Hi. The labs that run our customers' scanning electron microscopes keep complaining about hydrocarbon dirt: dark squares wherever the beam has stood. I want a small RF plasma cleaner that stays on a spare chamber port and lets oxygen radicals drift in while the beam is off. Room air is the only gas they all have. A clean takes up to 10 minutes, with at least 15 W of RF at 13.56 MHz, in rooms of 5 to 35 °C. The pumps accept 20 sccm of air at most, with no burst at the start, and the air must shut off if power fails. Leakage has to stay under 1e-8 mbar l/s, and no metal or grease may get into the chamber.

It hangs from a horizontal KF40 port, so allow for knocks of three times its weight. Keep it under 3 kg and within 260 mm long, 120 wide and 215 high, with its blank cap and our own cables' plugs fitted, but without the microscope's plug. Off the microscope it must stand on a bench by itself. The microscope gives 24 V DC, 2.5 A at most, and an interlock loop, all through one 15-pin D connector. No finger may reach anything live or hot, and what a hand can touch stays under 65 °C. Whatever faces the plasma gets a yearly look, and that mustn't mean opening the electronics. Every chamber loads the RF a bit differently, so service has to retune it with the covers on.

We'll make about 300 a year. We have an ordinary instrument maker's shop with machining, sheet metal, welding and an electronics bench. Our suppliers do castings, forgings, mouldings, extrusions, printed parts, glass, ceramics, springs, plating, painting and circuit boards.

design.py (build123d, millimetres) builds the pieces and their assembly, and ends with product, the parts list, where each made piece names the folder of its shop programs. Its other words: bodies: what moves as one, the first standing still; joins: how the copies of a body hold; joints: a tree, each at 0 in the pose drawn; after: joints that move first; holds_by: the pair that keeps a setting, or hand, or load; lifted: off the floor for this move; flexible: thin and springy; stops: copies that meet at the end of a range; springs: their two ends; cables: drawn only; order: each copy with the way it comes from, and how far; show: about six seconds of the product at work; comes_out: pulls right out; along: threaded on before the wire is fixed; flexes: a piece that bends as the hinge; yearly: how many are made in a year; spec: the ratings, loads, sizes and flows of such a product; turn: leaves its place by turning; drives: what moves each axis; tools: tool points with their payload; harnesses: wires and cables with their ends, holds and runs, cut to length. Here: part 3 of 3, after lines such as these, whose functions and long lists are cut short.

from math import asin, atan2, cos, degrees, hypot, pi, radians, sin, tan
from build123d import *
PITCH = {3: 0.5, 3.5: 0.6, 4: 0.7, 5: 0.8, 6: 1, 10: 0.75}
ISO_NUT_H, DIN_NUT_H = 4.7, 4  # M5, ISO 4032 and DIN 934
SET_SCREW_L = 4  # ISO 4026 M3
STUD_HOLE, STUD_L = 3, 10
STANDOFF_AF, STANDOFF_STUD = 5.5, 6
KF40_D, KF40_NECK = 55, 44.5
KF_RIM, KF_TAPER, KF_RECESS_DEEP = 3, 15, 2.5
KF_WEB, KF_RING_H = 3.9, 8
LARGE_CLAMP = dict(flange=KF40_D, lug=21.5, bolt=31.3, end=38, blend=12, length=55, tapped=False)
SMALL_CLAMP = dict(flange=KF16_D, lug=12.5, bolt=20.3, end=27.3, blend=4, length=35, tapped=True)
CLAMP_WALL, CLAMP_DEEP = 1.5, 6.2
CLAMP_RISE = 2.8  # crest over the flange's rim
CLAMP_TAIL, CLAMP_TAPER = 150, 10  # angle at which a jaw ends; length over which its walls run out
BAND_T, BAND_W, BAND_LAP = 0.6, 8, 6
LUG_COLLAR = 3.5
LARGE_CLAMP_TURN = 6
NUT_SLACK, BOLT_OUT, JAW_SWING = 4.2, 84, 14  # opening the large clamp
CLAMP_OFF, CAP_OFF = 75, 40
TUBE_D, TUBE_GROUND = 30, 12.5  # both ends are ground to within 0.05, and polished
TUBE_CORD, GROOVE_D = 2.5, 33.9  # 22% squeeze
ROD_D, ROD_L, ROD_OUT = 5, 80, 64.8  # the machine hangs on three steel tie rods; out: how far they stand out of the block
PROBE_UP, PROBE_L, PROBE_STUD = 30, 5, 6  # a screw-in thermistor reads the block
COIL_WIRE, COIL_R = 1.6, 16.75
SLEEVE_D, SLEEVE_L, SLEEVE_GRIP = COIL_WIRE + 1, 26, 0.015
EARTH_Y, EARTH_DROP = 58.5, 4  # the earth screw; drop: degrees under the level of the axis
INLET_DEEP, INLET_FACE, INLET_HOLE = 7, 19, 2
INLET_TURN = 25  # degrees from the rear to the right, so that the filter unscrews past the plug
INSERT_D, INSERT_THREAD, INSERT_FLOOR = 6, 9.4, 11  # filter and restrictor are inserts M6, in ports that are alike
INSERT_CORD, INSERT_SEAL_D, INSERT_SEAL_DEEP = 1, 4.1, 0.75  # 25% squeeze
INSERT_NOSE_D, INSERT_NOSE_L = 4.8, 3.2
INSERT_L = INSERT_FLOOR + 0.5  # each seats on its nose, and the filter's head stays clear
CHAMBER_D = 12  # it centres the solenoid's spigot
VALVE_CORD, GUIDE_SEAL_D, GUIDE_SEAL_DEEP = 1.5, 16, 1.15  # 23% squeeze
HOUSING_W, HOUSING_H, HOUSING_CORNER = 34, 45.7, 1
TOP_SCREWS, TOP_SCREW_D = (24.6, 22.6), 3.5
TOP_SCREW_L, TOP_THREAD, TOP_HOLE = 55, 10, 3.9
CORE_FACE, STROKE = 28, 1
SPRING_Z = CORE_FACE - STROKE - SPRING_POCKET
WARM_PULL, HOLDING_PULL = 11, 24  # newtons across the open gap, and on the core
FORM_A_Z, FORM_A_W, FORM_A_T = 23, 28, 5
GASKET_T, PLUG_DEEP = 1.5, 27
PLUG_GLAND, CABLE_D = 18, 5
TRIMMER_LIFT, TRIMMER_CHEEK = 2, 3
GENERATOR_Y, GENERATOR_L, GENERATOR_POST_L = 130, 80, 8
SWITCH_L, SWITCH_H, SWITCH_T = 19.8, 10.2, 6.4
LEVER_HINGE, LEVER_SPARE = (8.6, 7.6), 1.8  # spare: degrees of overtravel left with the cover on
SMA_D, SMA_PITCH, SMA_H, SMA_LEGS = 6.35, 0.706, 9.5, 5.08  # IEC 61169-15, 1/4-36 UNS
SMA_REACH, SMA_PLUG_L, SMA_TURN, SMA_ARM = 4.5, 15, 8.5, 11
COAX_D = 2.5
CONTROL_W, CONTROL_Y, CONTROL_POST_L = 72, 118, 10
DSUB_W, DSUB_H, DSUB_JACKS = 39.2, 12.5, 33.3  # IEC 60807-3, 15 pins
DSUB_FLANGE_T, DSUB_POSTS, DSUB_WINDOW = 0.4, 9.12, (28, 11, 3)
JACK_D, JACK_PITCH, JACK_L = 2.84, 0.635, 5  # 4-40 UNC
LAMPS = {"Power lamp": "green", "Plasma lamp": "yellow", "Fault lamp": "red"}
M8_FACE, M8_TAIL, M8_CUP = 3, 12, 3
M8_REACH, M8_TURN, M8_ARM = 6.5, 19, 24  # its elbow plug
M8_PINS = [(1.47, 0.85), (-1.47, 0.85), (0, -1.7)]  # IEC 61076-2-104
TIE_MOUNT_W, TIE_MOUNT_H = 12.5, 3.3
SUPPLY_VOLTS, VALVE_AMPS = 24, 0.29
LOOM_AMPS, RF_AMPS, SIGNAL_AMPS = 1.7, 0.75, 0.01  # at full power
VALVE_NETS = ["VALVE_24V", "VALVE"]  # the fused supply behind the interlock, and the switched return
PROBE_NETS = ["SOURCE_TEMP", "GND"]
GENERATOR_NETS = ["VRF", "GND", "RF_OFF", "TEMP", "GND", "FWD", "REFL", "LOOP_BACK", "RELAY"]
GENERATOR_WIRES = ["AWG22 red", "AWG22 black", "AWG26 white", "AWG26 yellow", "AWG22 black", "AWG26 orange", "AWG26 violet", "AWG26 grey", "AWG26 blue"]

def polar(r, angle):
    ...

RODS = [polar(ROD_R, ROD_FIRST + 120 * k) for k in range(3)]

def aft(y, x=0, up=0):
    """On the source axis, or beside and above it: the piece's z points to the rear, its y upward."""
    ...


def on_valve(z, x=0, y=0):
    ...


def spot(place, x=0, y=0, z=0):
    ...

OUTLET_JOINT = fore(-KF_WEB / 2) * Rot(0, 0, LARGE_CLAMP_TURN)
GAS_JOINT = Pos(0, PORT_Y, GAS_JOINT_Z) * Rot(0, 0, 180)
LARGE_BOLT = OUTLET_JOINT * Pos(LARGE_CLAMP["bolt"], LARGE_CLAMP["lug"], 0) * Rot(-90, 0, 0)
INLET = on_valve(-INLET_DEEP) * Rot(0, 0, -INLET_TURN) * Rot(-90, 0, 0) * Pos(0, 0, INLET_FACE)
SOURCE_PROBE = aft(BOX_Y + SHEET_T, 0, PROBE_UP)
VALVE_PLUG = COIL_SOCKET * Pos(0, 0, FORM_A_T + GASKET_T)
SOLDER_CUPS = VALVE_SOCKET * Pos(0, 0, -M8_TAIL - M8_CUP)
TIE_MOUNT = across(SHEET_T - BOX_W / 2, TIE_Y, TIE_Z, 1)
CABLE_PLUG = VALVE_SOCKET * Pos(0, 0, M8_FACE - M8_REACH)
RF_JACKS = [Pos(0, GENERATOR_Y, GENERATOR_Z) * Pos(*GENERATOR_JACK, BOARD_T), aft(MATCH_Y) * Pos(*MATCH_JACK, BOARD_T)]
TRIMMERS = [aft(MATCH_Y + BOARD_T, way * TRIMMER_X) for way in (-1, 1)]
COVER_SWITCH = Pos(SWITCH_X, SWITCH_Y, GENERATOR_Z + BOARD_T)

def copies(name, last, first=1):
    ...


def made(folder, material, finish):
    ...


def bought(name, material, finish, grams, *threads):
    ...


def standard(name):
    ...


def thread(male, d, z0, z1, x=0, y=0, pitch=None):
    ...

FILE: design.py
def lug_thread(clamp):
    return {"male": False, "d": 5, "pitch": PITCH[5], "from": [clamp["bolt"], CLAMP_WALL - clamp["lug"], 0], "to": [clamp["bolt"], -clamp["lug"] - LUG_COLLAR, 0]}


def o_ring(bore, cord):
    return {"bought": f"ORING {bore}x{cord}", "material": "rubber FKM", "finish": "black rubber"}


def put(names, way=None, travel=20):
    return {"put": [names] if isinstance(names, str) else names, **({"from": way, "travel": travel} if way else {})}


FRONT, REAR, LEFT, RIGHT, ABOVE, BELOW = [0, -1, 0], [0, 1, 0], [-1, 0, 0], [1, 0, 0], [0, 0, 1], [0, 0, -1]
CLAMP_UP = [-sin(radians(LARGE_CLAMP_TURN)), 0, cos(radians(LARGE_CLAMP_TURN))]
CLAMP_DOWN, CLAMP_LEFT = [-v for v in CLAMP_UP], [-CLAMP_UP[2], 0, CLAMP_UP[0]]
INLET_WAY, EARTH_WAY = [*polar(1, 90 - INLET_TURN), 0], [-cos(radians(EARTH_DROP)), 0, -sin(radians(EARTH_DROP))]
BAND_R = KF40_D / 2 + CLAMP_RISE - CLAMP_WALL + BAND_T / 2
NUT_OFF = {"clamp nut": round(360 * (NUT_SLACK + BOLT_OUT) / PITCH[5])}
UNBOLTED = {**NUT_OFF, "clamp bolt": BOLT_OUT}
JAWS_OPEN = {"head jaw": JAW_SWING, "nut jaw": JAW_SWING}
SOLENOID_PARTS = [f"{name}-1" for name in ("Solenoid coil", "Armature tube", "Plunger", "Seat disc", "Plunger spring", "Top plate", "Rating label", "Coil terminals")]
BOARD_OPTICS = [f"{name}-1" for name in ("Plasma sensor", *LAMPS)]
BEIGE, NATURAL_PEEK = "#d6d0c2 paint", "#b9a98c plastic"
KF40_CLAMP, KF16_CLAMP = "KF clamping ring KF32/40, pressed stainless, band hinge", "KF clamping ring KF10/16, pressed stainless, band hinge"
KF40_RING, KF16_RING = "centering ring KF40, stainless with FKM O-ring", "centering ring KF16, stainless with FKM O-ring"
TRIMMER = "air trimmer capacitor 5 to 100 pF, 850 V peak, with friction brake"
SOLENOID = "valve solenoid 24 V DC 7 W, spring-closed, gas-tight armature tube, FKM seat disc, blades to EN 175301-803 form A"
FORM_A_PLUG = "valve connector plug EN 175301-803 form A, with gasket and screw"
M8_SOCKET, M8_PLUG = "M8 panel socket with solder cups, A-coded, 3 poles, 60 V 3 A", "M8 elbow plug, A-coded, 3 poles, 60 V 3 A"
MICROSWITCH = "subminiature microswitch with a simulated roller lever 40 long, 20 x 10, gold contacts 0.1 A, angled PCB pins"
PAN_M3X6 = bought("six-lobe pan head screw ISO 14583 M3x6", "stainless steel 304", "stainless", 0.7, thread(True, 3, 0, -6))
PAN_M3X8 = bought("six-lobe pan head screw ISO 14583 M3x8", "stainless steel 304", "stainless", 0.8, thread(True, 3, 0, -8))
LOCK_WASHER = bought("spring lock washer M3, DIN 7980, square section, 3.1 x 5.6 x 1", "stainless spring steel 301", "stainless", 0.1)
SMA_NUT = thread(False, SMA_D, -SMA_REACH, 0, pitch=SMA_PITCH)
INSERT_SCREW = thread(True, INSERT_D, INSERT_L, INSERT_NOSE_L)
STUD_POST = bought("male-female hexagon standoff M3 x 12 + 6, 5.5 across flats, brass", "brass", "nickel", 2.67, thread(True, 3, -0.75, -STANDOFF_STUD), thread(False, 3, 12, 6))

product = {
    "name": "SEM chamber plasma cleaner",
    "yearly": 300,
    "pieces": {
        "Mounting block": made("mounting_block", "aluminium 6061-T6", "aluminium"),
        "Side foot": made("side_foot", "aluminium 6061-T6", "aluminium"),
        "Foot screw": standard("ISO4762 M3x16"),
        "Rear cap": made("rear_cap", "stainless steel 304L", "stainless"),
        "Gas port": made("gas_port", "stainless steel 304L", "stainless"),
        "Outlet flange": made("outlet_flange", "stainless steel 304L", "stainless"),
        "Tie rod": bought(f"threaded stud DIN 976-1 B M{ROD_D}x{ROD_L}, A4-80", "stainless steel 316", "stainless", 10, thread(True, ROD_D, 0, ROD_L)),  # into the block with strong thread locker
        "Rod spacer": made("rod_spacer", "aluminium 6061-T6", "aluminium"),
        "Flange washer": bought("ribbed safety lock washer M5, 5.3 x 9 x 0.6", "stainless spring steel 301", "stainless", 0.2),
        # The nuts are tightened dry to 4 N m, which takes the rods to 60% of their yield. With the guard and these three off, the flange and the tube draw out forward.
        "Flange nut": bought("hexagon nut DIN 934 M5, A2-70", "stainless steel 304", "stainless", 1.2, thread(False, ROD_D, 0, DIN_NUT_H)),
        "Source screw": standard("ISO4762 M4x16"),
        "Plasma tube": made("plasma_tube", "quartz glass", "clear"),
        "End liner": made("end_liner", "aluminium 6061-T6", "dark grey anodised"),
        "Tube O-ring": o_ring(TUBE_D, TUBE_CORD),
        "RF coil": made("rf_coil", "copper OFHC", "silver"),
        "Coil comb": made("coil_comb", "PEEK", NATURAL_PEEK),
        "Lead bush": made("lead_bush", "PTFE", "white plastic"),
        "Lead sleeve": bought(f"PTFE shrink sleeve {COIL_WIRE} x {SLEEVE_L}", "PTFE", "white plastic", 0.2),
        "Light guide": made("light_guide", "quartz glass", "clear"),
        "Guide ferrule": made("guide_ferrule", "aluminium 6061-T6", "aluminium"),
        "Source probe": bought("screw-in NTC temperature probe M3, 10 kilohms, with leads", "brass", "nickel", 1.4, thread(True, 3, 0, -PROBE_STUD)),
        "Guard shell": made("guard_shell", "steel DC01", BEIGE),
        "Guard rim": made("guard_rim", "steel DC01", BEIGE),
        "Guard flange": made("guard_flange", "steel DC01", BEIGE),
        "Guard ear": made("guard_ear", "steel DC01", BEIGE),
        "Earth post": STUD_POST,
        "Guard washer": standard("ISO7089 M3"),
        "Guard screw": PAN_M3X6,
        "Earth lock washer": LOCK_WASHER,
        "Earth screw": PAN_M3X8,
        "Outlet centring ring": bought(KF40_RING, "stainless steel 304", "stainless", 6),
        "Outlet seal": bought(KF40_RING, "rubber FKM", "black rubber", 5.4),
        "Blank cap": made("blank_cap", "stainless steel 304L", "stainless"),
        "Large clamp head jaw": bought(KF40_CLAMP, "stainless steel 304", "chrome", 17),
        "Large clamp nut jaw": bought(KF40_CLAMP, "stainless steel 304", "chrome", 17),
        "Large clamp band": {**bought(KF40_CLAMP, "stainless spring steel 301", "chrome", 1.7), "flexible": True},
        "Large clamp bolt": bought("cup head bolt M5x55, small head, square neck", "stainless steel 304", "stainless", 9.5, thread(True, 5, -4, -LARGE_CLAMP["length"])),
        "Large clamp nut": standard("ISO4032 M5"),
        "Gas centring ring": bought(KF16_RING, "stainless steel 304", "stainless", 2.5),
        "Gas seal": bought(KF16_RING, "rubber FKM", "black rubber", 2.6),
        "Small clamp head jaw": bought(KF16_CLAMP, "stainless steel 304", "chrome", 10),
        "Small clamp nut jaw": bought(KF16_CLAMP, "stainless steel 304", "chrome", 10.5, lug_thread(SMALL_CLAMP)),
        "Small clamp band": {**bought(KF16_CLAMP, "stainless spring steel 301", "chrome", 1.2), "flexible": True},
        "Small clamp bolt": standard(f"ISO7380 M5x{SMALL_CLAMP['length']}"),
        "Valve body": made("valve_body", "aluminium 6061-T6", "aluminium"),
        "Filter O-ring": o_ring(INLET_HOLE, INSERT_CORD),
        "Inlet filter": bought("screw-in sintered air filter M6, 5 um", "stainless steel 316", "stainless", 4.2, INSERT_SCREW),
        "Restrictor O-ring": o_ring(INLET_HOLE, INSERT_CORD),
        "Restrictor": bought("screw-in jewel orifice M6 with screen, hexagon socket, vented, 0.04 mm, 12 sccm of air", "stainless steel 316", "stainless", 1.8, INSERT_SCREW),
        "Plunger": bought(SOLENOID, "stainless steel 430", "stainless", 18),
        "Seat disc": bought(SOLENOID, "rubber FKM", "black rubber", 0.1),
        "Plunger spring": bought(SOLENOID, "stainless spring steel 301", "stainless", 0.3),
        "Guide O-ring": o_ring(CHAMBER_D, VALVE_CORD),
        "Armature tube": bought(SOLENOID, "stainless steel 304L", "stainless", 23),
        "Solenoid coil": bought(SOLENOID, "steel", "black plastic", 300,
                                {"male": False, "d": 3, "pitch": PITCH[3], "from": [0, HOUSING_W / 2 + FORM_A_T, FORM_A_Z], "to": [0, HOUSING_W / 2, FORM_A_Z]}),
        "Top plate": bought(SOLENOID, "steel", "blackened steel", 27),
        "Solenoid screw": bought(f"six-lobe pan head screw M{TOP_SCREW_D}x{TOP_SCREW_L} for a valve solenoid", "stainless steel 304", "stainless", 4.5,
                                 thread(True, TOP_SCREW_D, 20 - TOP_SCREW_L, -TOP_SCREW_L)),  # with thread locker
        "Rating label": bought(SOLENOID, "PET", "white plastic", 0.2),
        "Coil terminals": bought(SOLENOID, "brass", "nickel", 2),
        "Plug gasket": bought(FORM_A_PLUG, "rubber NBR", "black rubber", 1.4),
        "Valve plug": bought(FORM_A_PLUG, "PA6-GF30", "black plastic", 20),
        "Plug screw": bought("six-lobe pan head screw M3x33 for a valve connector", "stainless steel 304", "stainless", 2, thread(True, 3, -23, -33)),
        "Chassis": made("chassis", "steel DC01", BEIGE),
        "Floor pan": made("floor_pan", "aluminium 5052-H32", BEIGE),
        "Clinch nut": standard("CLINCH M3"),
        "Clinch stud": standard(f"STUD M3x{STUD_L}"),
        "Chassis washer": standard("ISO7089 M4"),
        "Chassis screw": standard("ISO4762 M4x10"),
        "Heat spreader": made("heat_spreader", "copper ETP", "copper"),
        "RF transistor": bought("RF power transistor MRF101AN, TO-220, source on the tab, 5 W loss", "copper", "black plastic", 2),
        "Thermal cut-out": bought("bimetal thermostat 67L075, TO-220, opens at 75 C, 48 V 0.5 A", "copper", "black plastic", 1.5),
        "Tab lock washer": LOCK_WASHER,
        "Tab screw": standard("ISO4762 M3x6"),
        "Generator standoff": bought("hexagon standoff M3 x 8, female-female, 5.5 across flats, brass", "brass", "nickel", 1.4, thread(False, 3, 0, GENERATOR_POST_L)),
        "Generator board": made("generator_board", "FR4", "green plastic"),
        "Generator screw": standard("ISO4017 M3x5"),  # a spanner reaches them from the open sides, under the control board
        "Cover switch": bought(MICROSWITCH, "pbt", "black plastic", 1.6),
        "Switch lever": bought(MICROSWITCH, "stainless steel 301", "stainless", 0.15),
        "Match standoff": STUD_POST,
        "Match board": made("match_board", "FR4", "green plastic"),
        "Match screw": standard("ISO4762 M3x5"),
        "RF jack": bought("SMA jack, straight, for boards, 50 ohms", "brass", "gold", 1.7, thread(True, SMA_D, 3.5, SMA_H - 1.2, pitch=SMA_PITCH)),
        "RF elbow plug": bought("SMA elbow plug, crimped on RG316, 50 ohms", "brass", "gold", 5.5, SMA_NUT),
        "RF plug": bought("SMA plug, straight, crimped on RG316, 50 ohms", "brass", "gold", 3.5, SMA_NUT),
        "Trimmer cheeks": bought(TRIMMER, "ceramic steatite", "white plastic", 9),
        "Trimmer stator": bought(TRIMMER, "brass", "silver", 16),
        "Trimmer rotor": bought(TRIMMER, "brass", "silver", 14),
        "Match shield": made("match_shield", "brass C260", "tin"),
        "Rod coupling": made("rod_coupling", "brass C360", "brass"),
        "Tuning rod": made("tuning_rod", "acetal (POM)", "white plastic"),
        "Coupling screw": standard(f"ISO4026 M3x{SET_SCREW_L}"),  # with thread locker
        "Control board": made("control_board", "FR4", "green plastic"),
        "Control standoff": bought("hexagon standoff M3 x 10, female-female, 5.5 across flats, brass", "brass", "nickel", 1.8, thread(False, 3, 0, CONTROL_POST_L)),
        "Control screw": standard("ISO4762 M3x5"),
        "D connector": bought("D-sub 15 plug, angled, for boards, 3 A a pin", "steel", "nickel", 12, *[thread(False, JACK_D, DSUB_FLANGE_T, -JACK_L, way * DSUB_JACKS / 2, pitch=JACK_PITCH) for way in (-1, 1)]),
        **{name: bought(f"angled board indicator, LED 3 mm {colour}, 2 V 10 mA", "PC", f"{colour} plastic", 0.3) for name, colour in LAMPS.items()},
        "Plasma sensor": bought("phototransistor 3 mm in an angled holder, 400 to 1000 nm", "PC", "black plastic", 0.3),
        "Top washer": standard("ISO7089 M3"),
        "Lock washer": LOCK_WASHER,
        "Top screw": PAN_M3X8,
        "Cover": made("cover", "steel DC01", BEIGE),
        "Cover side": made("cover_side", "steel DC01", BEIGE),
        "Cover washer": standard("ISO7089 M3"),
        "Cover screw": PAN_M3X6,
        "Jack screw": bought("D-sub jack screw 4-40 UNC, hexagon 5", "brass", "nickel", 0.9, thread(True, JACK_D, 0, -JACK_L, pitch=JACK_PITCH)),
        "Valve socket": bought(M8_SOCKET, "brass, nickel plated", "nickel", 5, thread(True, 10, -M8_TAIL, 0, pitch=0.75), thread(False, 8, M8_FACE - 7, M8_FACE, pitch=1)),
        "Socket insert": bought(M8_SOCKET, "pa66", "black plastic", 1.1),
        "Socket nut": bought(M8_SOCKET, "brass, nickel plated", "nickel", 1, thread(False, 10, 0, 2.5, pitch=0.75)),
        "Tie mount": bought("self-adhesive cable tie mount 12.5 x 12.5", "pa66", "white plastic", 0.3),
        "Cable plug": bought(M8_PLUG, "pa66", "black plastic", 3.2),
        "Plug ring": bought(M8_PLUG, "brass, nickel plated", "nickel", 2.7, thread(True, 8, 0, M8_REACH, pitch=1)),
    },
    "bodies": {
        "frame": ["Mounting block-1"],
        "plunger": ["Plunger-1", "Seat disc-1"],
        "tune rotor": ["Trimmer rotor-1", "Rod coupling-1", "Tuning rod-1", *copies("Coupling screw", 2)],
        "load rotor": ["Trimmer rotor-2", "Rod coupling-2", "Tuning rod-2", *copies("Coupling screw", 4, 3)],
        "switch lever": ["Switch lever-1"],
        "clamp band": ["Large clamp band-1"],
        "head jaw": ["Large clamp head jaw-1"],
        "nut jaw": ["Large clamp nut jaw-1"],
        "clamp bolt": ["Large clamp bolt-1"],
        "clamp nut": ["Large clamp nut-1"],
        "blank cap": ["Blank cap-1"],
    },
    "joins": [
        ["Gas port-1", "Rear cap-1", "weld"],  # TIG, a butt weld right through the wall, purged with argon
        *[[name, "Guard shell-1", "weld"] for name in ["Guard rim-1", "Guard flange-1", *copies("Guard ear", 2)]],  # TIG, dressed before coating
        *[[name, "RF coil-1", "press"] for name in copies("Lead sleeve", 2)],
        ["Coil comb-1", "RF coil-1", "glue"],  # silicone
        ["Cover side-1", "Cover-1", "weld"],  # TIG, dressed before coating
        *[[name, "Chassis-1", "press"] for name in copies("Clinch nut", 8)[0::2]],  # nuts and studs are clinched into seats that were masked for coating
        *[[name, "Floor pan-1", "press"] for name in copies("Clinch nut", 8)[1::2] + copies("Clinch stud", 4)],
        ["Light guide-1", "Guide ferrule-1", "glue"],  # clear silicone, on the bench, with the mirror set square to the flat
        ["Socket insert-1", "Valve socket-1", "press"],
        ["Tie mount-1", "Cover-1", "glue"],
        ["Rating label-1", "Solenoid coil-1", "glue"],
        *[[jaw, flange, "clamp"] for jaw in ("Small clamp head jaw-1", "Small clamp nut jaw-1") for flange in ("Gas port-1", "Valve body-1")],
        *[[name, "Match board-1", "solder"] for name in ["RF coil-1", "RF jack-2", "Match shield-1", *copies("Trimmer stator", 2)]],
        *[[name, "Generator board-1", "solder"] for name in ("RF transistor-1", "Thermal cut-out-1", "Cover switch-1", "RF jack-1")],
        *[[name, "Control board-1", "solder"] for name in ["D connector-1", *BOARD_OPTICS]],
    ],

    "joints": [
        {"name": "valve", "type": "slide", "on": "frame", "moves": "plunger", "at": spot(on_valve(0)), "axis": ABOVE, "range": [0, STROKE]},
        # Each trimmer's own wiper brakes its rotor and joins it to the third leg
        *[{"name": name, "type": "hinge", "on": "frame", "moves": f"{name} rotor", "at": spot(TRIMMERS[k - 1], z=TRIMMER_LIFT), "axis": REAR,
           "holds_by": [f"Trimmer cheeks-{k}", f"Trimmer rotor-{k}"]} for k, name in enumerate(("tune", "load"), 1)],
        # This range is the overtravel only: with the cover off, the switch's own spring lifts the lever 20 degrees and opens the loop
        {"name": "switch lever", "type": "hinge", "on": "frame", "moves": "switch lever", "at": spot(COVER_SWITCH, *LEVER_HINGE, SWITCH_T / 2), "axis": ABOVE, "range": [0, LEVER_SPARE]},
        {"name": "clamp off", "type": "slide", "on": "frame", "moves": "clamp band", "at": spot(OUTLET_JOINT), "axis": CLAMP_LEFT, "range": [0, CLAMP_OFF], "comes_out": True,
         "after": {**UNBOLTED, **JAWS_OPEN}, "holds_by": ["Large clamp nut jaw-1", "Outlet flange-1"]},
        {"name": "head jaw", "type": "hinge", "on": "clamp band", "moves": "head jaw", "at": spot(OUTLET_JOINT, *polar(BAND_R, CLAMP_TAIL)), "axis": FRONT, "range": [0, JAW_SWING],
         "flexes": "Large clamp band-1", "after": UNBOLTED},
        {"name": "nut jaw", "type": "hinge", "on": "clamp band", "moves": "nut jaw", "at": spot(OUTLET_JOINT, *polar(BAND_R, -CLAMP_TAIL)), "axis": REAR, "range": [0, JAW_SWING],
         "flexes": "Large clamp band-1", "after": UNBOLTED},
        {"name": "clamp bolt", "type": "slide", "on": "nut jaw", "moves": "clamp bolt", "at": spot(LARGE_BOLT), "axis": CLAMP_UP, "range": [0, BOLT_OUT], "comes_out": True,
         "after": NUT_OFF, "lifted": True, "holds_by": ["Large clamp nut-1", "Large clamp nut jaw-1"]},
        {"name": "clamp nut", "type": "screw", "on": "clamp bolt", "moves": "clamp nut", "at": spot(LARGE_BOLT, z=-2 * LARGE_CLAMP["lug"]), "axis": CLAMP_DOWN, "pitch": PITCH[5],
         "range": [0, NUT_OFF["clamp nut"]], "comes_out": True, "lifted": True},
        {"name": "cap off", "type": "slide", "on": "frame", "moves": "blank cap", "at": spot(OUTLET_JOINT), "axis": FRONT, "range": [0, CAP_OFF], "comes_out": True,
         "after": {**UNBOLTED, **JAWS_OPEN, "clamp off": CLAMP_OFF}, "holds_by": ["Large clamp head jaw-1", "Blank cap-1"]},
    ],
    "stops": [
        {"joint": "valve", "at": 0, "between": ["Seat disc-1", "Valve body-1"]},
        {"joint": "valve", "at": STROKE, "between": ["Plunger-1", "Armature tube-1"]},
        {"joint": "switch lever", "at": 0, "between": ["Switch lever-1", "Cover-1"]},
    ],
    "springs": [{"copy": "Plunger spring-1", "from": ["plunger", spot(on_valve(SPRING_Z))], "to": ["frame", spot(on_valve(CORE_FACE))]}],
    # The spring (4.3 N), the weight and 2 bar hold the valve shut with 7.4 N. The solenoid is bought to pull 11 N across the open gap when warm.
    "drives": [{"joint": "valve", "by": ["Solenoid coil-1", "Plunger-1"], "rated": WARM_PULL, "peak": HOLDING_PULL, "speed": 80, "brake": False}],
    "tools": [{"on": "Outlet flange-1", "at": spot(aft(0)), "payload_kg": 0.15}],
    # Supply: 24 V DC, 1.6 A at the usual 20 W of RF, 1.9 A at full power and 2 A in the last try to strike, from the microscope, by the D connector, through the control board's 3 A fuse and polarity switch.
    # Interlock: a loop through the microscope, then by the generator loom through the thermal cut-out and the cover switch, holds the relay that feeds valve and generator.
    # The controller watches loop and contact, and closes a soft-start switch in series only after the contact has made.
    # Valve: 24 V, 0.29 A through its own 0.5 A fuse and a short-proof switch on the control board, by the valve lead, the M8 socket and the valve cable.
    # One second after opening, that switch starts to pulse and holds 0.17 A, with a diode on the board across the coil. The supply currents above count the full 0.29 A.
    # Generator: 12 to 20.5 V (usually 17 V, 1.4 A) from the control board's converter, by the generator loom, which brings back temperature and the forward and reflected waves.
    # The controller reads the generator's current at a shunt: over 1.8 A or 9 W of loss it lowers the voltage or pulses the RF, and over 2.6 A it cuts it.
    # RF coil: a calculated 10 to 28 W at 13.56 MHz from the generator board, by the RF cable and the match board; the plasma sensor sees whether it has struck.
    # Source probe: 5 V, under 1 mA from the control board, by its own leads.
    "harnesses": [
        {"name": "Valve cable",
         "ends": {"valve": {"on": "Solenoid coil-1", "drawn": "Valve plug-1", "by": "mould", "at": spot(VALVE_PLUG, 0, -FORM_A_W / 2 - PLUG_GLAND, PLUG_DEEP / 2), "out": BELOW},
                  "box": {"on": "Valve socket-1", "drawn": "Cable plug-1", "by": "M8 3", "at": spot(CABLE_PLUG, M8_ARM, 0, M8_TURN), "out": FRONT}},
         "runs": [["valve", 161, [-18, 88, 110], [-31, 84, 96], [-43, 87, 83], [-50, 100, 68], [-55, 125, 49], "box"]],
         "cables": [{"kind": "2x0.25 cable", "d": 4.8, "from": "box", "to": "valve", "cores": [[VALVE_NETS[0], "1", "1", "brown", VALVE_AMPS], [VALVE_NETS[1], "3", "2", "blue", VALVE_AMPS]]}]},
        {"name": "Valve lead", "after": "Tie mount-1",
         "ends": {"control": {"board": "Control board-1", "ref": "J2"},
                  "socket": {"on": "Socket insert-1", "by": "solder", "at": spot(SOLDER_CUPS), "out": RIGHT,
                             "pins": {"1": spot(SOLDER_CUPS, *M8_PINS[0]), "3": spot(SOLDER_CUPS, *M8_PINS[1])}}},
         "holds": {"tie": {"tie": "Tie mount-1", "at": spot(TIE_MOUNT, z=TIE_MOUNT_H + 1.5), "along": REAR}},
         "runs": [{"via": ["control", 95, [-33, 184, 53], [-35, 142, 52], [-35, 139, 39], "tie", 40, [-30, 179, 34], [-19, 190, 32], "socket"],
                   "cover": "twisted", "dressed": True}],  # the loop lets the cover slide back until the plug lies open
         "wires": [[VALVE_NETS[0], "control.1", "socket.1", "AWG24 brown", VALVE_AMPS], [VALVE_NETS[1], "control.2", "socket.3", "AWG24 blue", VALVE_AMPS]]},
        {"name": "Generator loom", "after": "Top screw-4",
         "ends": {"control": {"board": "Control board-1", "ref": "J3"}, "generator": {"board": "Generator board-1", "ref": "J1"}},
         "runs": [["control", 56, [30, 159, 47], [26, 180, 41], "generator"]],
         "wires": [[net, f"control.{pin}", f"generator.{pin}", wire, LOOM_AMPS if pin < 3 else SIGNAL_AMPS]
                   for pin, (net, wire) in enumerate(zip(GENERATOR_NETS, GENERATOR_WIRES), 1)]},
        {"name": "Probe lead", "after": "Top screw-4",
         "ends": {"probe": {"on": "Source probe-1", "by": "lead", "at": spot(SOURCE_PROBE, z=PROBE_L), "out": REAR, "row": RIGHT, "pitch": 1.2},
                  "control": {"board": "Control board-1", "ref": "J4"}},
         "runs": [{"via": ["probe", 40, [-3, 104, 77], [-18, 107, 76], "control"], "cover": "twisted", "dressed": True}],
         "wires": [[net, f"probe.{pin}", f"control.{pin}", "AWG28 PTFE white", SIGNAL_AMPS] for pin, net in enumerate(PROBE_NETS, 1)]},
        {"name": "RF cable", "after": "RF plug-1",
         "ends": {"generator": {"on": "RF jack-1", "drawn": "RF elbow plug-1", "by": "SMA", "at": spot(RF_JACKS[0], 0, -SMA_ARM, SMA_H + SMA_TURN), "out": FRONT},
                  "match": {"on": "RF jack-2", "drawn": "RF plug-1", "by": "SMA", "at": spot(RF_JACKS[1], z=SMA_H + SMA_PLUG_L), "out": REAR}},
         "runs": [["generator", 60, [1, 160, 32], "match"]],
         "cables": [{"kind": "RG316 coax", "d": COAX_D, "from": "generator", "to": "match", "amps": RF_AMPS}]},
    ],
    "order": [
        put("Mounting block-1"),
        {"group": "rear end", "steps": [put("Rear cap-1"), put("Gas port-1", ABOVE), put("Tube O-ring-2", FRONT), put("End liner-2", FRONT), put("Earth post-1", EARTH_WAY)]},
        put("@rear end", FRONT),
        put(copies("Source screw", 3), REAR, 30),
        put(copies("Lead bush", 2), REAR, 30),
        {"group": "coil", "steps": [put("RF coil-1"), put(copies("Lead sleeve", 2), REAR, 70), put("Coil comb-1", ABOVE)]},
        put("@coil", FRONT, 80),
        put(copies("Tie rod", 3), FRONT),
        put(copies("Rod spacer", 3), FRONT, 75),
        put("Plasma tube-1", FRONT, 60),
        {"group": "front end", "steps": [put("Outlet flange-1"), put("Tube O-ring-1", REAR), put("End liner-1", REAR)]},
        put("@front end", FRONT),
        *[{"put": [f"{name}-{k}"], "path": [[0, -off, 0], [x, 0, z]]} for name, off in (("Flange washer", 5.5), ("Flange nut", 5)) for k, (x, z) in enumerate(RODS, 1)],
        put("Side foot-1", LEFT),
        put("Side foot-2", RIGHT),
        put(copies("Foot screw", 2), LEFT),
        put(copies("Foot screw", 4, 3), RIGHT),
        {"group": "light guide", "steps": [put("Guide ferrule-1"), put("Light guide-1", FRONT, 45)]},
        put("@light guide", REAR, 55),
        {"group": "guard", "steps": [put("Guard shell-1"), put("Guard rim-1", FRONT), put(["Guard flange-1", *copies("Guard ear", 2)], REAR)]},
        put("@guard", FRONT, 85),
        put(copies("Guard washer", 4), FRONT, 80),
        put(copies("Guard screw", 4), FRONT, 80),
        put("Guard washer-5", EARTH_WAY),
        put("Earth lock washer-1", EARTH_WAY),
        put("Earth screw-1", EARTH_WAY),
        {"group": "chassis", "steps": [put("Chassis-1"), put(["Clinch nut-1", "Clinch nut-3"], RIGHT, 10), put(["Clinch nut-5", "Clinch nut-7"], LEFT, 10)]},
        {"group": "floor pan", "steps": [put("Floor pan-1"), put(["Clinch nut-2", "Clinch nut-4"], RIGHT, 10), put(["Clinch nut-6", "Clinch nut-8"], LEFT, 10),
                                         put(copies("Clinch stud", 4), BELOW)]},
        put("@chassis", REAR, 30),
        put("@floor pan", REAR, 130),
        *[{"put": copies(name, 4)[row::2], "path": [[0, 15, 0], [0, 0, rise], [0, 120, 0]]} for name in ("Chassis washer", "Chassis screw") for row, rise in ((0, 15), (1, -15))],
        {"put": ["Source probe-1"], "path": [[0, 10, 0], [0, 0, -15], [0, 125, 0]]},
        put(copies("Match standoff", 4), REAR, 135),
        {"group": "power stage", "steps": [put("Heat spreader-1"), put(["RF transistor-1", "Thermal cut-out-1"], ABOVE),
                                           put(copies("Tab lock washer", 2), ABOVE), put(copies("Tab screw", 2), ABOVE)]},
        {"put": ["@power stage"], "path": [[0, 0, 10], [0, 115, 0]]},
        {"put": copies("Generator standoff", 4), "path": [[0, 0, 8], [0, 90, 0]]},
        {"group": "generator", "steps": [put("Generator board-1"), put("RF jack-1", ABOVE), put(["Cover switch-1", "Switch lever-1"], ABOVE)]},
        {"put": ["@generator"], "path": [[0, 0, 8], [0, 90, 0]]},
        {"put": copies("Generator screw", 4), "path": [[0, 0, 15], [0, 90, 0]]},
        {"group": "match", "steps": [
            put("Match board-1"), put("RF jack-2", REAR), *[put([f"Trimmer {part}-{k}" for part in ("stator", "cheeks", "rotor")], REAR) for k in (1, 2)],
            put("Match shield-1", REAR, 55), put(copies("Rod coupling", 2), REAR), put(copies("Tuning rod", 2), REAR), put(copies("Coupling screw", 4), ABOVE)]},
        {"put": ["@match"], "path": [[0, 11, 0], [0, 0, -1], [90, 0, 0]]},
        *[{"put": copies("Match screw", last, last - 1), "path": [[0, 10, 0], [20 * way, 0, 0]]} for last, way in ((2, -1), (4, 1))],
        {"put": ["RF elbow plug-1"], "path": [[0, 0, 5], [0, 35, 0]]},
        {"put": ["RF plug-1"], "path": [[0, 6, 0], [50, 0, 0]]},
        {"group": "control", "steps": [put("Control board-1"), put("D connector-1", BELOW), put(BOARD_OPTICS, BELOW),
                                       put(copies("Control standoff", 4), ABOVE), put(copies("Control screw", 4), BELOW)]},
        {"put": ["@control"], "path": [[0, 0, -8.2], [0, 105, 0]]},
        put(copies("Top washer", 4), ABOVE),
        put(copies("Lock washer", 4), ABOVE),
        put(copies("Top screw", 4), ABOVE),
        {"group": "cover", "steps": [put("Cover-1"), put("Cover side-1", RIGHT), put(["Valve socket-1", "Socket insert-1"], LEFT), put(["Socket nut-1", "Tie mount-1"], RIGHT)]},
        put("@cover", REAR, 130),
        put(copies("Cover washer", 4), LEFT),
        put(copies("Cover screw", 4), LEFT),
        put(copies("Cover washer", 8, 5), RIGHT),
        put(copies("Cover screw", 8, 5), RIGHT),
        put(copies("Jack screw", 2), REAR),
        {"group": "valve", "steps": [put("Valve body-1"), put("Restrictor O-ring-1", BELOW, 40), put("Restrictor-1", BELOW, 40),
                                     put("Filter O-ring-1", INLET_WAY), put("Inlet filter-1", INLET_WAY), put("Guide O-ring-1", ABOVE),
                                     put(SOLENOID_PARTS, ABOVE), put(copies("Solenoid screw", 4), ABOVE, 60)]},
        put(["Gas centring ring-1", "Gas seal-1"], ABOVE),
        put("@valve", ABOVE),
        put("Small clamp band-1", RIGHT),
        {**put("Small clamp nut jaw-1", LEFT, 30), "turn": {"at": spot(GAS_JOINT), "axis": ABOVE, "angle": 90}},  # turned round behind the port
        put("Small clamp head jaw-1", FRONT),
        put("Small clamp bolt-1", FRONT, 45),
        put(["Plug gasket-1", "Valve plug-1"], REAR),
        put("Plug screw-1", REAR, 40),
        put(["Cable plug-1", "Plug ring-1"], LEFT),
        put(["Outlet centring ring-1", "Outlet seal-1"], FRONT),
        put("Blank cap-1", FRONT),
        put("Large clamp band-1", CLAMP_LEFT),
        put("Large clamp nut jaw-1", CLAMP_DOWN),
        put("Large clamp head jaw-1", CLAMP_UP),
        put("Large clamp bolt-1", CLAMP_UP, 60),
        put("Large clamp nut-1", CLAMP_DOWN),
    ],
    "show": [
        {"move": {"clamp nut": 360 * NUT_SLACK / PITCH[5]}, "seconds": 0.6},
        {"move": UNBOLTED, "seconds": 1},
        {"move": JAWS_OPEN, "seconds": 0.5},
        {"move": {"clamp off": CLAMP_OFF}, "seconds": 0.7},
        {"move": {"cap off": CAP_OFF}, "seconds": 0.7},
        {"move": {"valve": STROKE}, "seconds": 0.4},
        {"move": {"tune": 60, "load": -45}, "seconds": 0.8},
        {"light": True, "seconds": 1.2},
        {"move": {"valve": 0}, "seconds": 0.4},
    ],
    "spec": {
        "grams": 2800,
        "volts": 24, "watts": 46, "mbar": 1e-6, "range_c": [5, 35], "meets": ["O2 plasma"],
        "mates": [
            ["Outlet flange-1", "KF40 flange", spot(aft(0)), FRONT],
            ["Blank cap-1", "KF40 flange", spot(aft(-KF_WEB)), REAR],
            ["Gas port-1", "KF16 flange", spot(GAS_JOINT, z=-KF_WEB / 2), ABOVE],
            ["Valve body-1", "KF16 flange", spot(GAS_JOINT, z=KF_WEB / 2), BELOW],
        ],
        "vacuum": ["Outlet flange-1", "Plasma tube-1", "Rear cap-1", *copies("End liner", 2), *copies("Tube O-ring", 2), "Gas port-1",
                   "Valve body-1", "Restrictor-1", "Restrictor O-ring-1", "Armature tube-1", "Blank cap-1"],
        "wetted": ["Plasma tube-1", *copies("End liner", 2), *copies("Tube O-ring", 2), "Outlet flange-1", "Rear cap-1", "Gas port-1",
                   "Valve body-1", "Armature tube-1", "Plunger-1", "Seat disc-1", "Plunger spring-1", "Restrictor-1", "Restrictor O-ring-1", "Inlet filter-1"],
        "work": [{"drive": "valve", "by": "motor", "out": "valve", "travel": STROKE, "newtons": 2.9, "rated": WARM_PULL}],
        "loads": [{"in": "Armature tube-1", "bar": 2},
                  {"on": "Outlet flange-1", "newtons": 85, "way": ABOVE, "at": spot(aft(0))}],
        # Air: filter, inlet hole, the gap of 0.75 under the lifted disc, seat bore, orifice, stem, gas port, rear cap, rear liner, plasma tube, the front liner's aperture, outlet.
        # The orifice lies behind the seat, so the air that stands in the shut valve is metered too, and a start sends no burst into the chamber.
        "flows": [{"of": "air", "bar": 1, "in": spot(INLET, z=-2), "out": spot(aft(KF_RECESS_DEEP + 2)), "open": {"valve": STROKE}, "shut": {"valve": 0}}],
    },
}
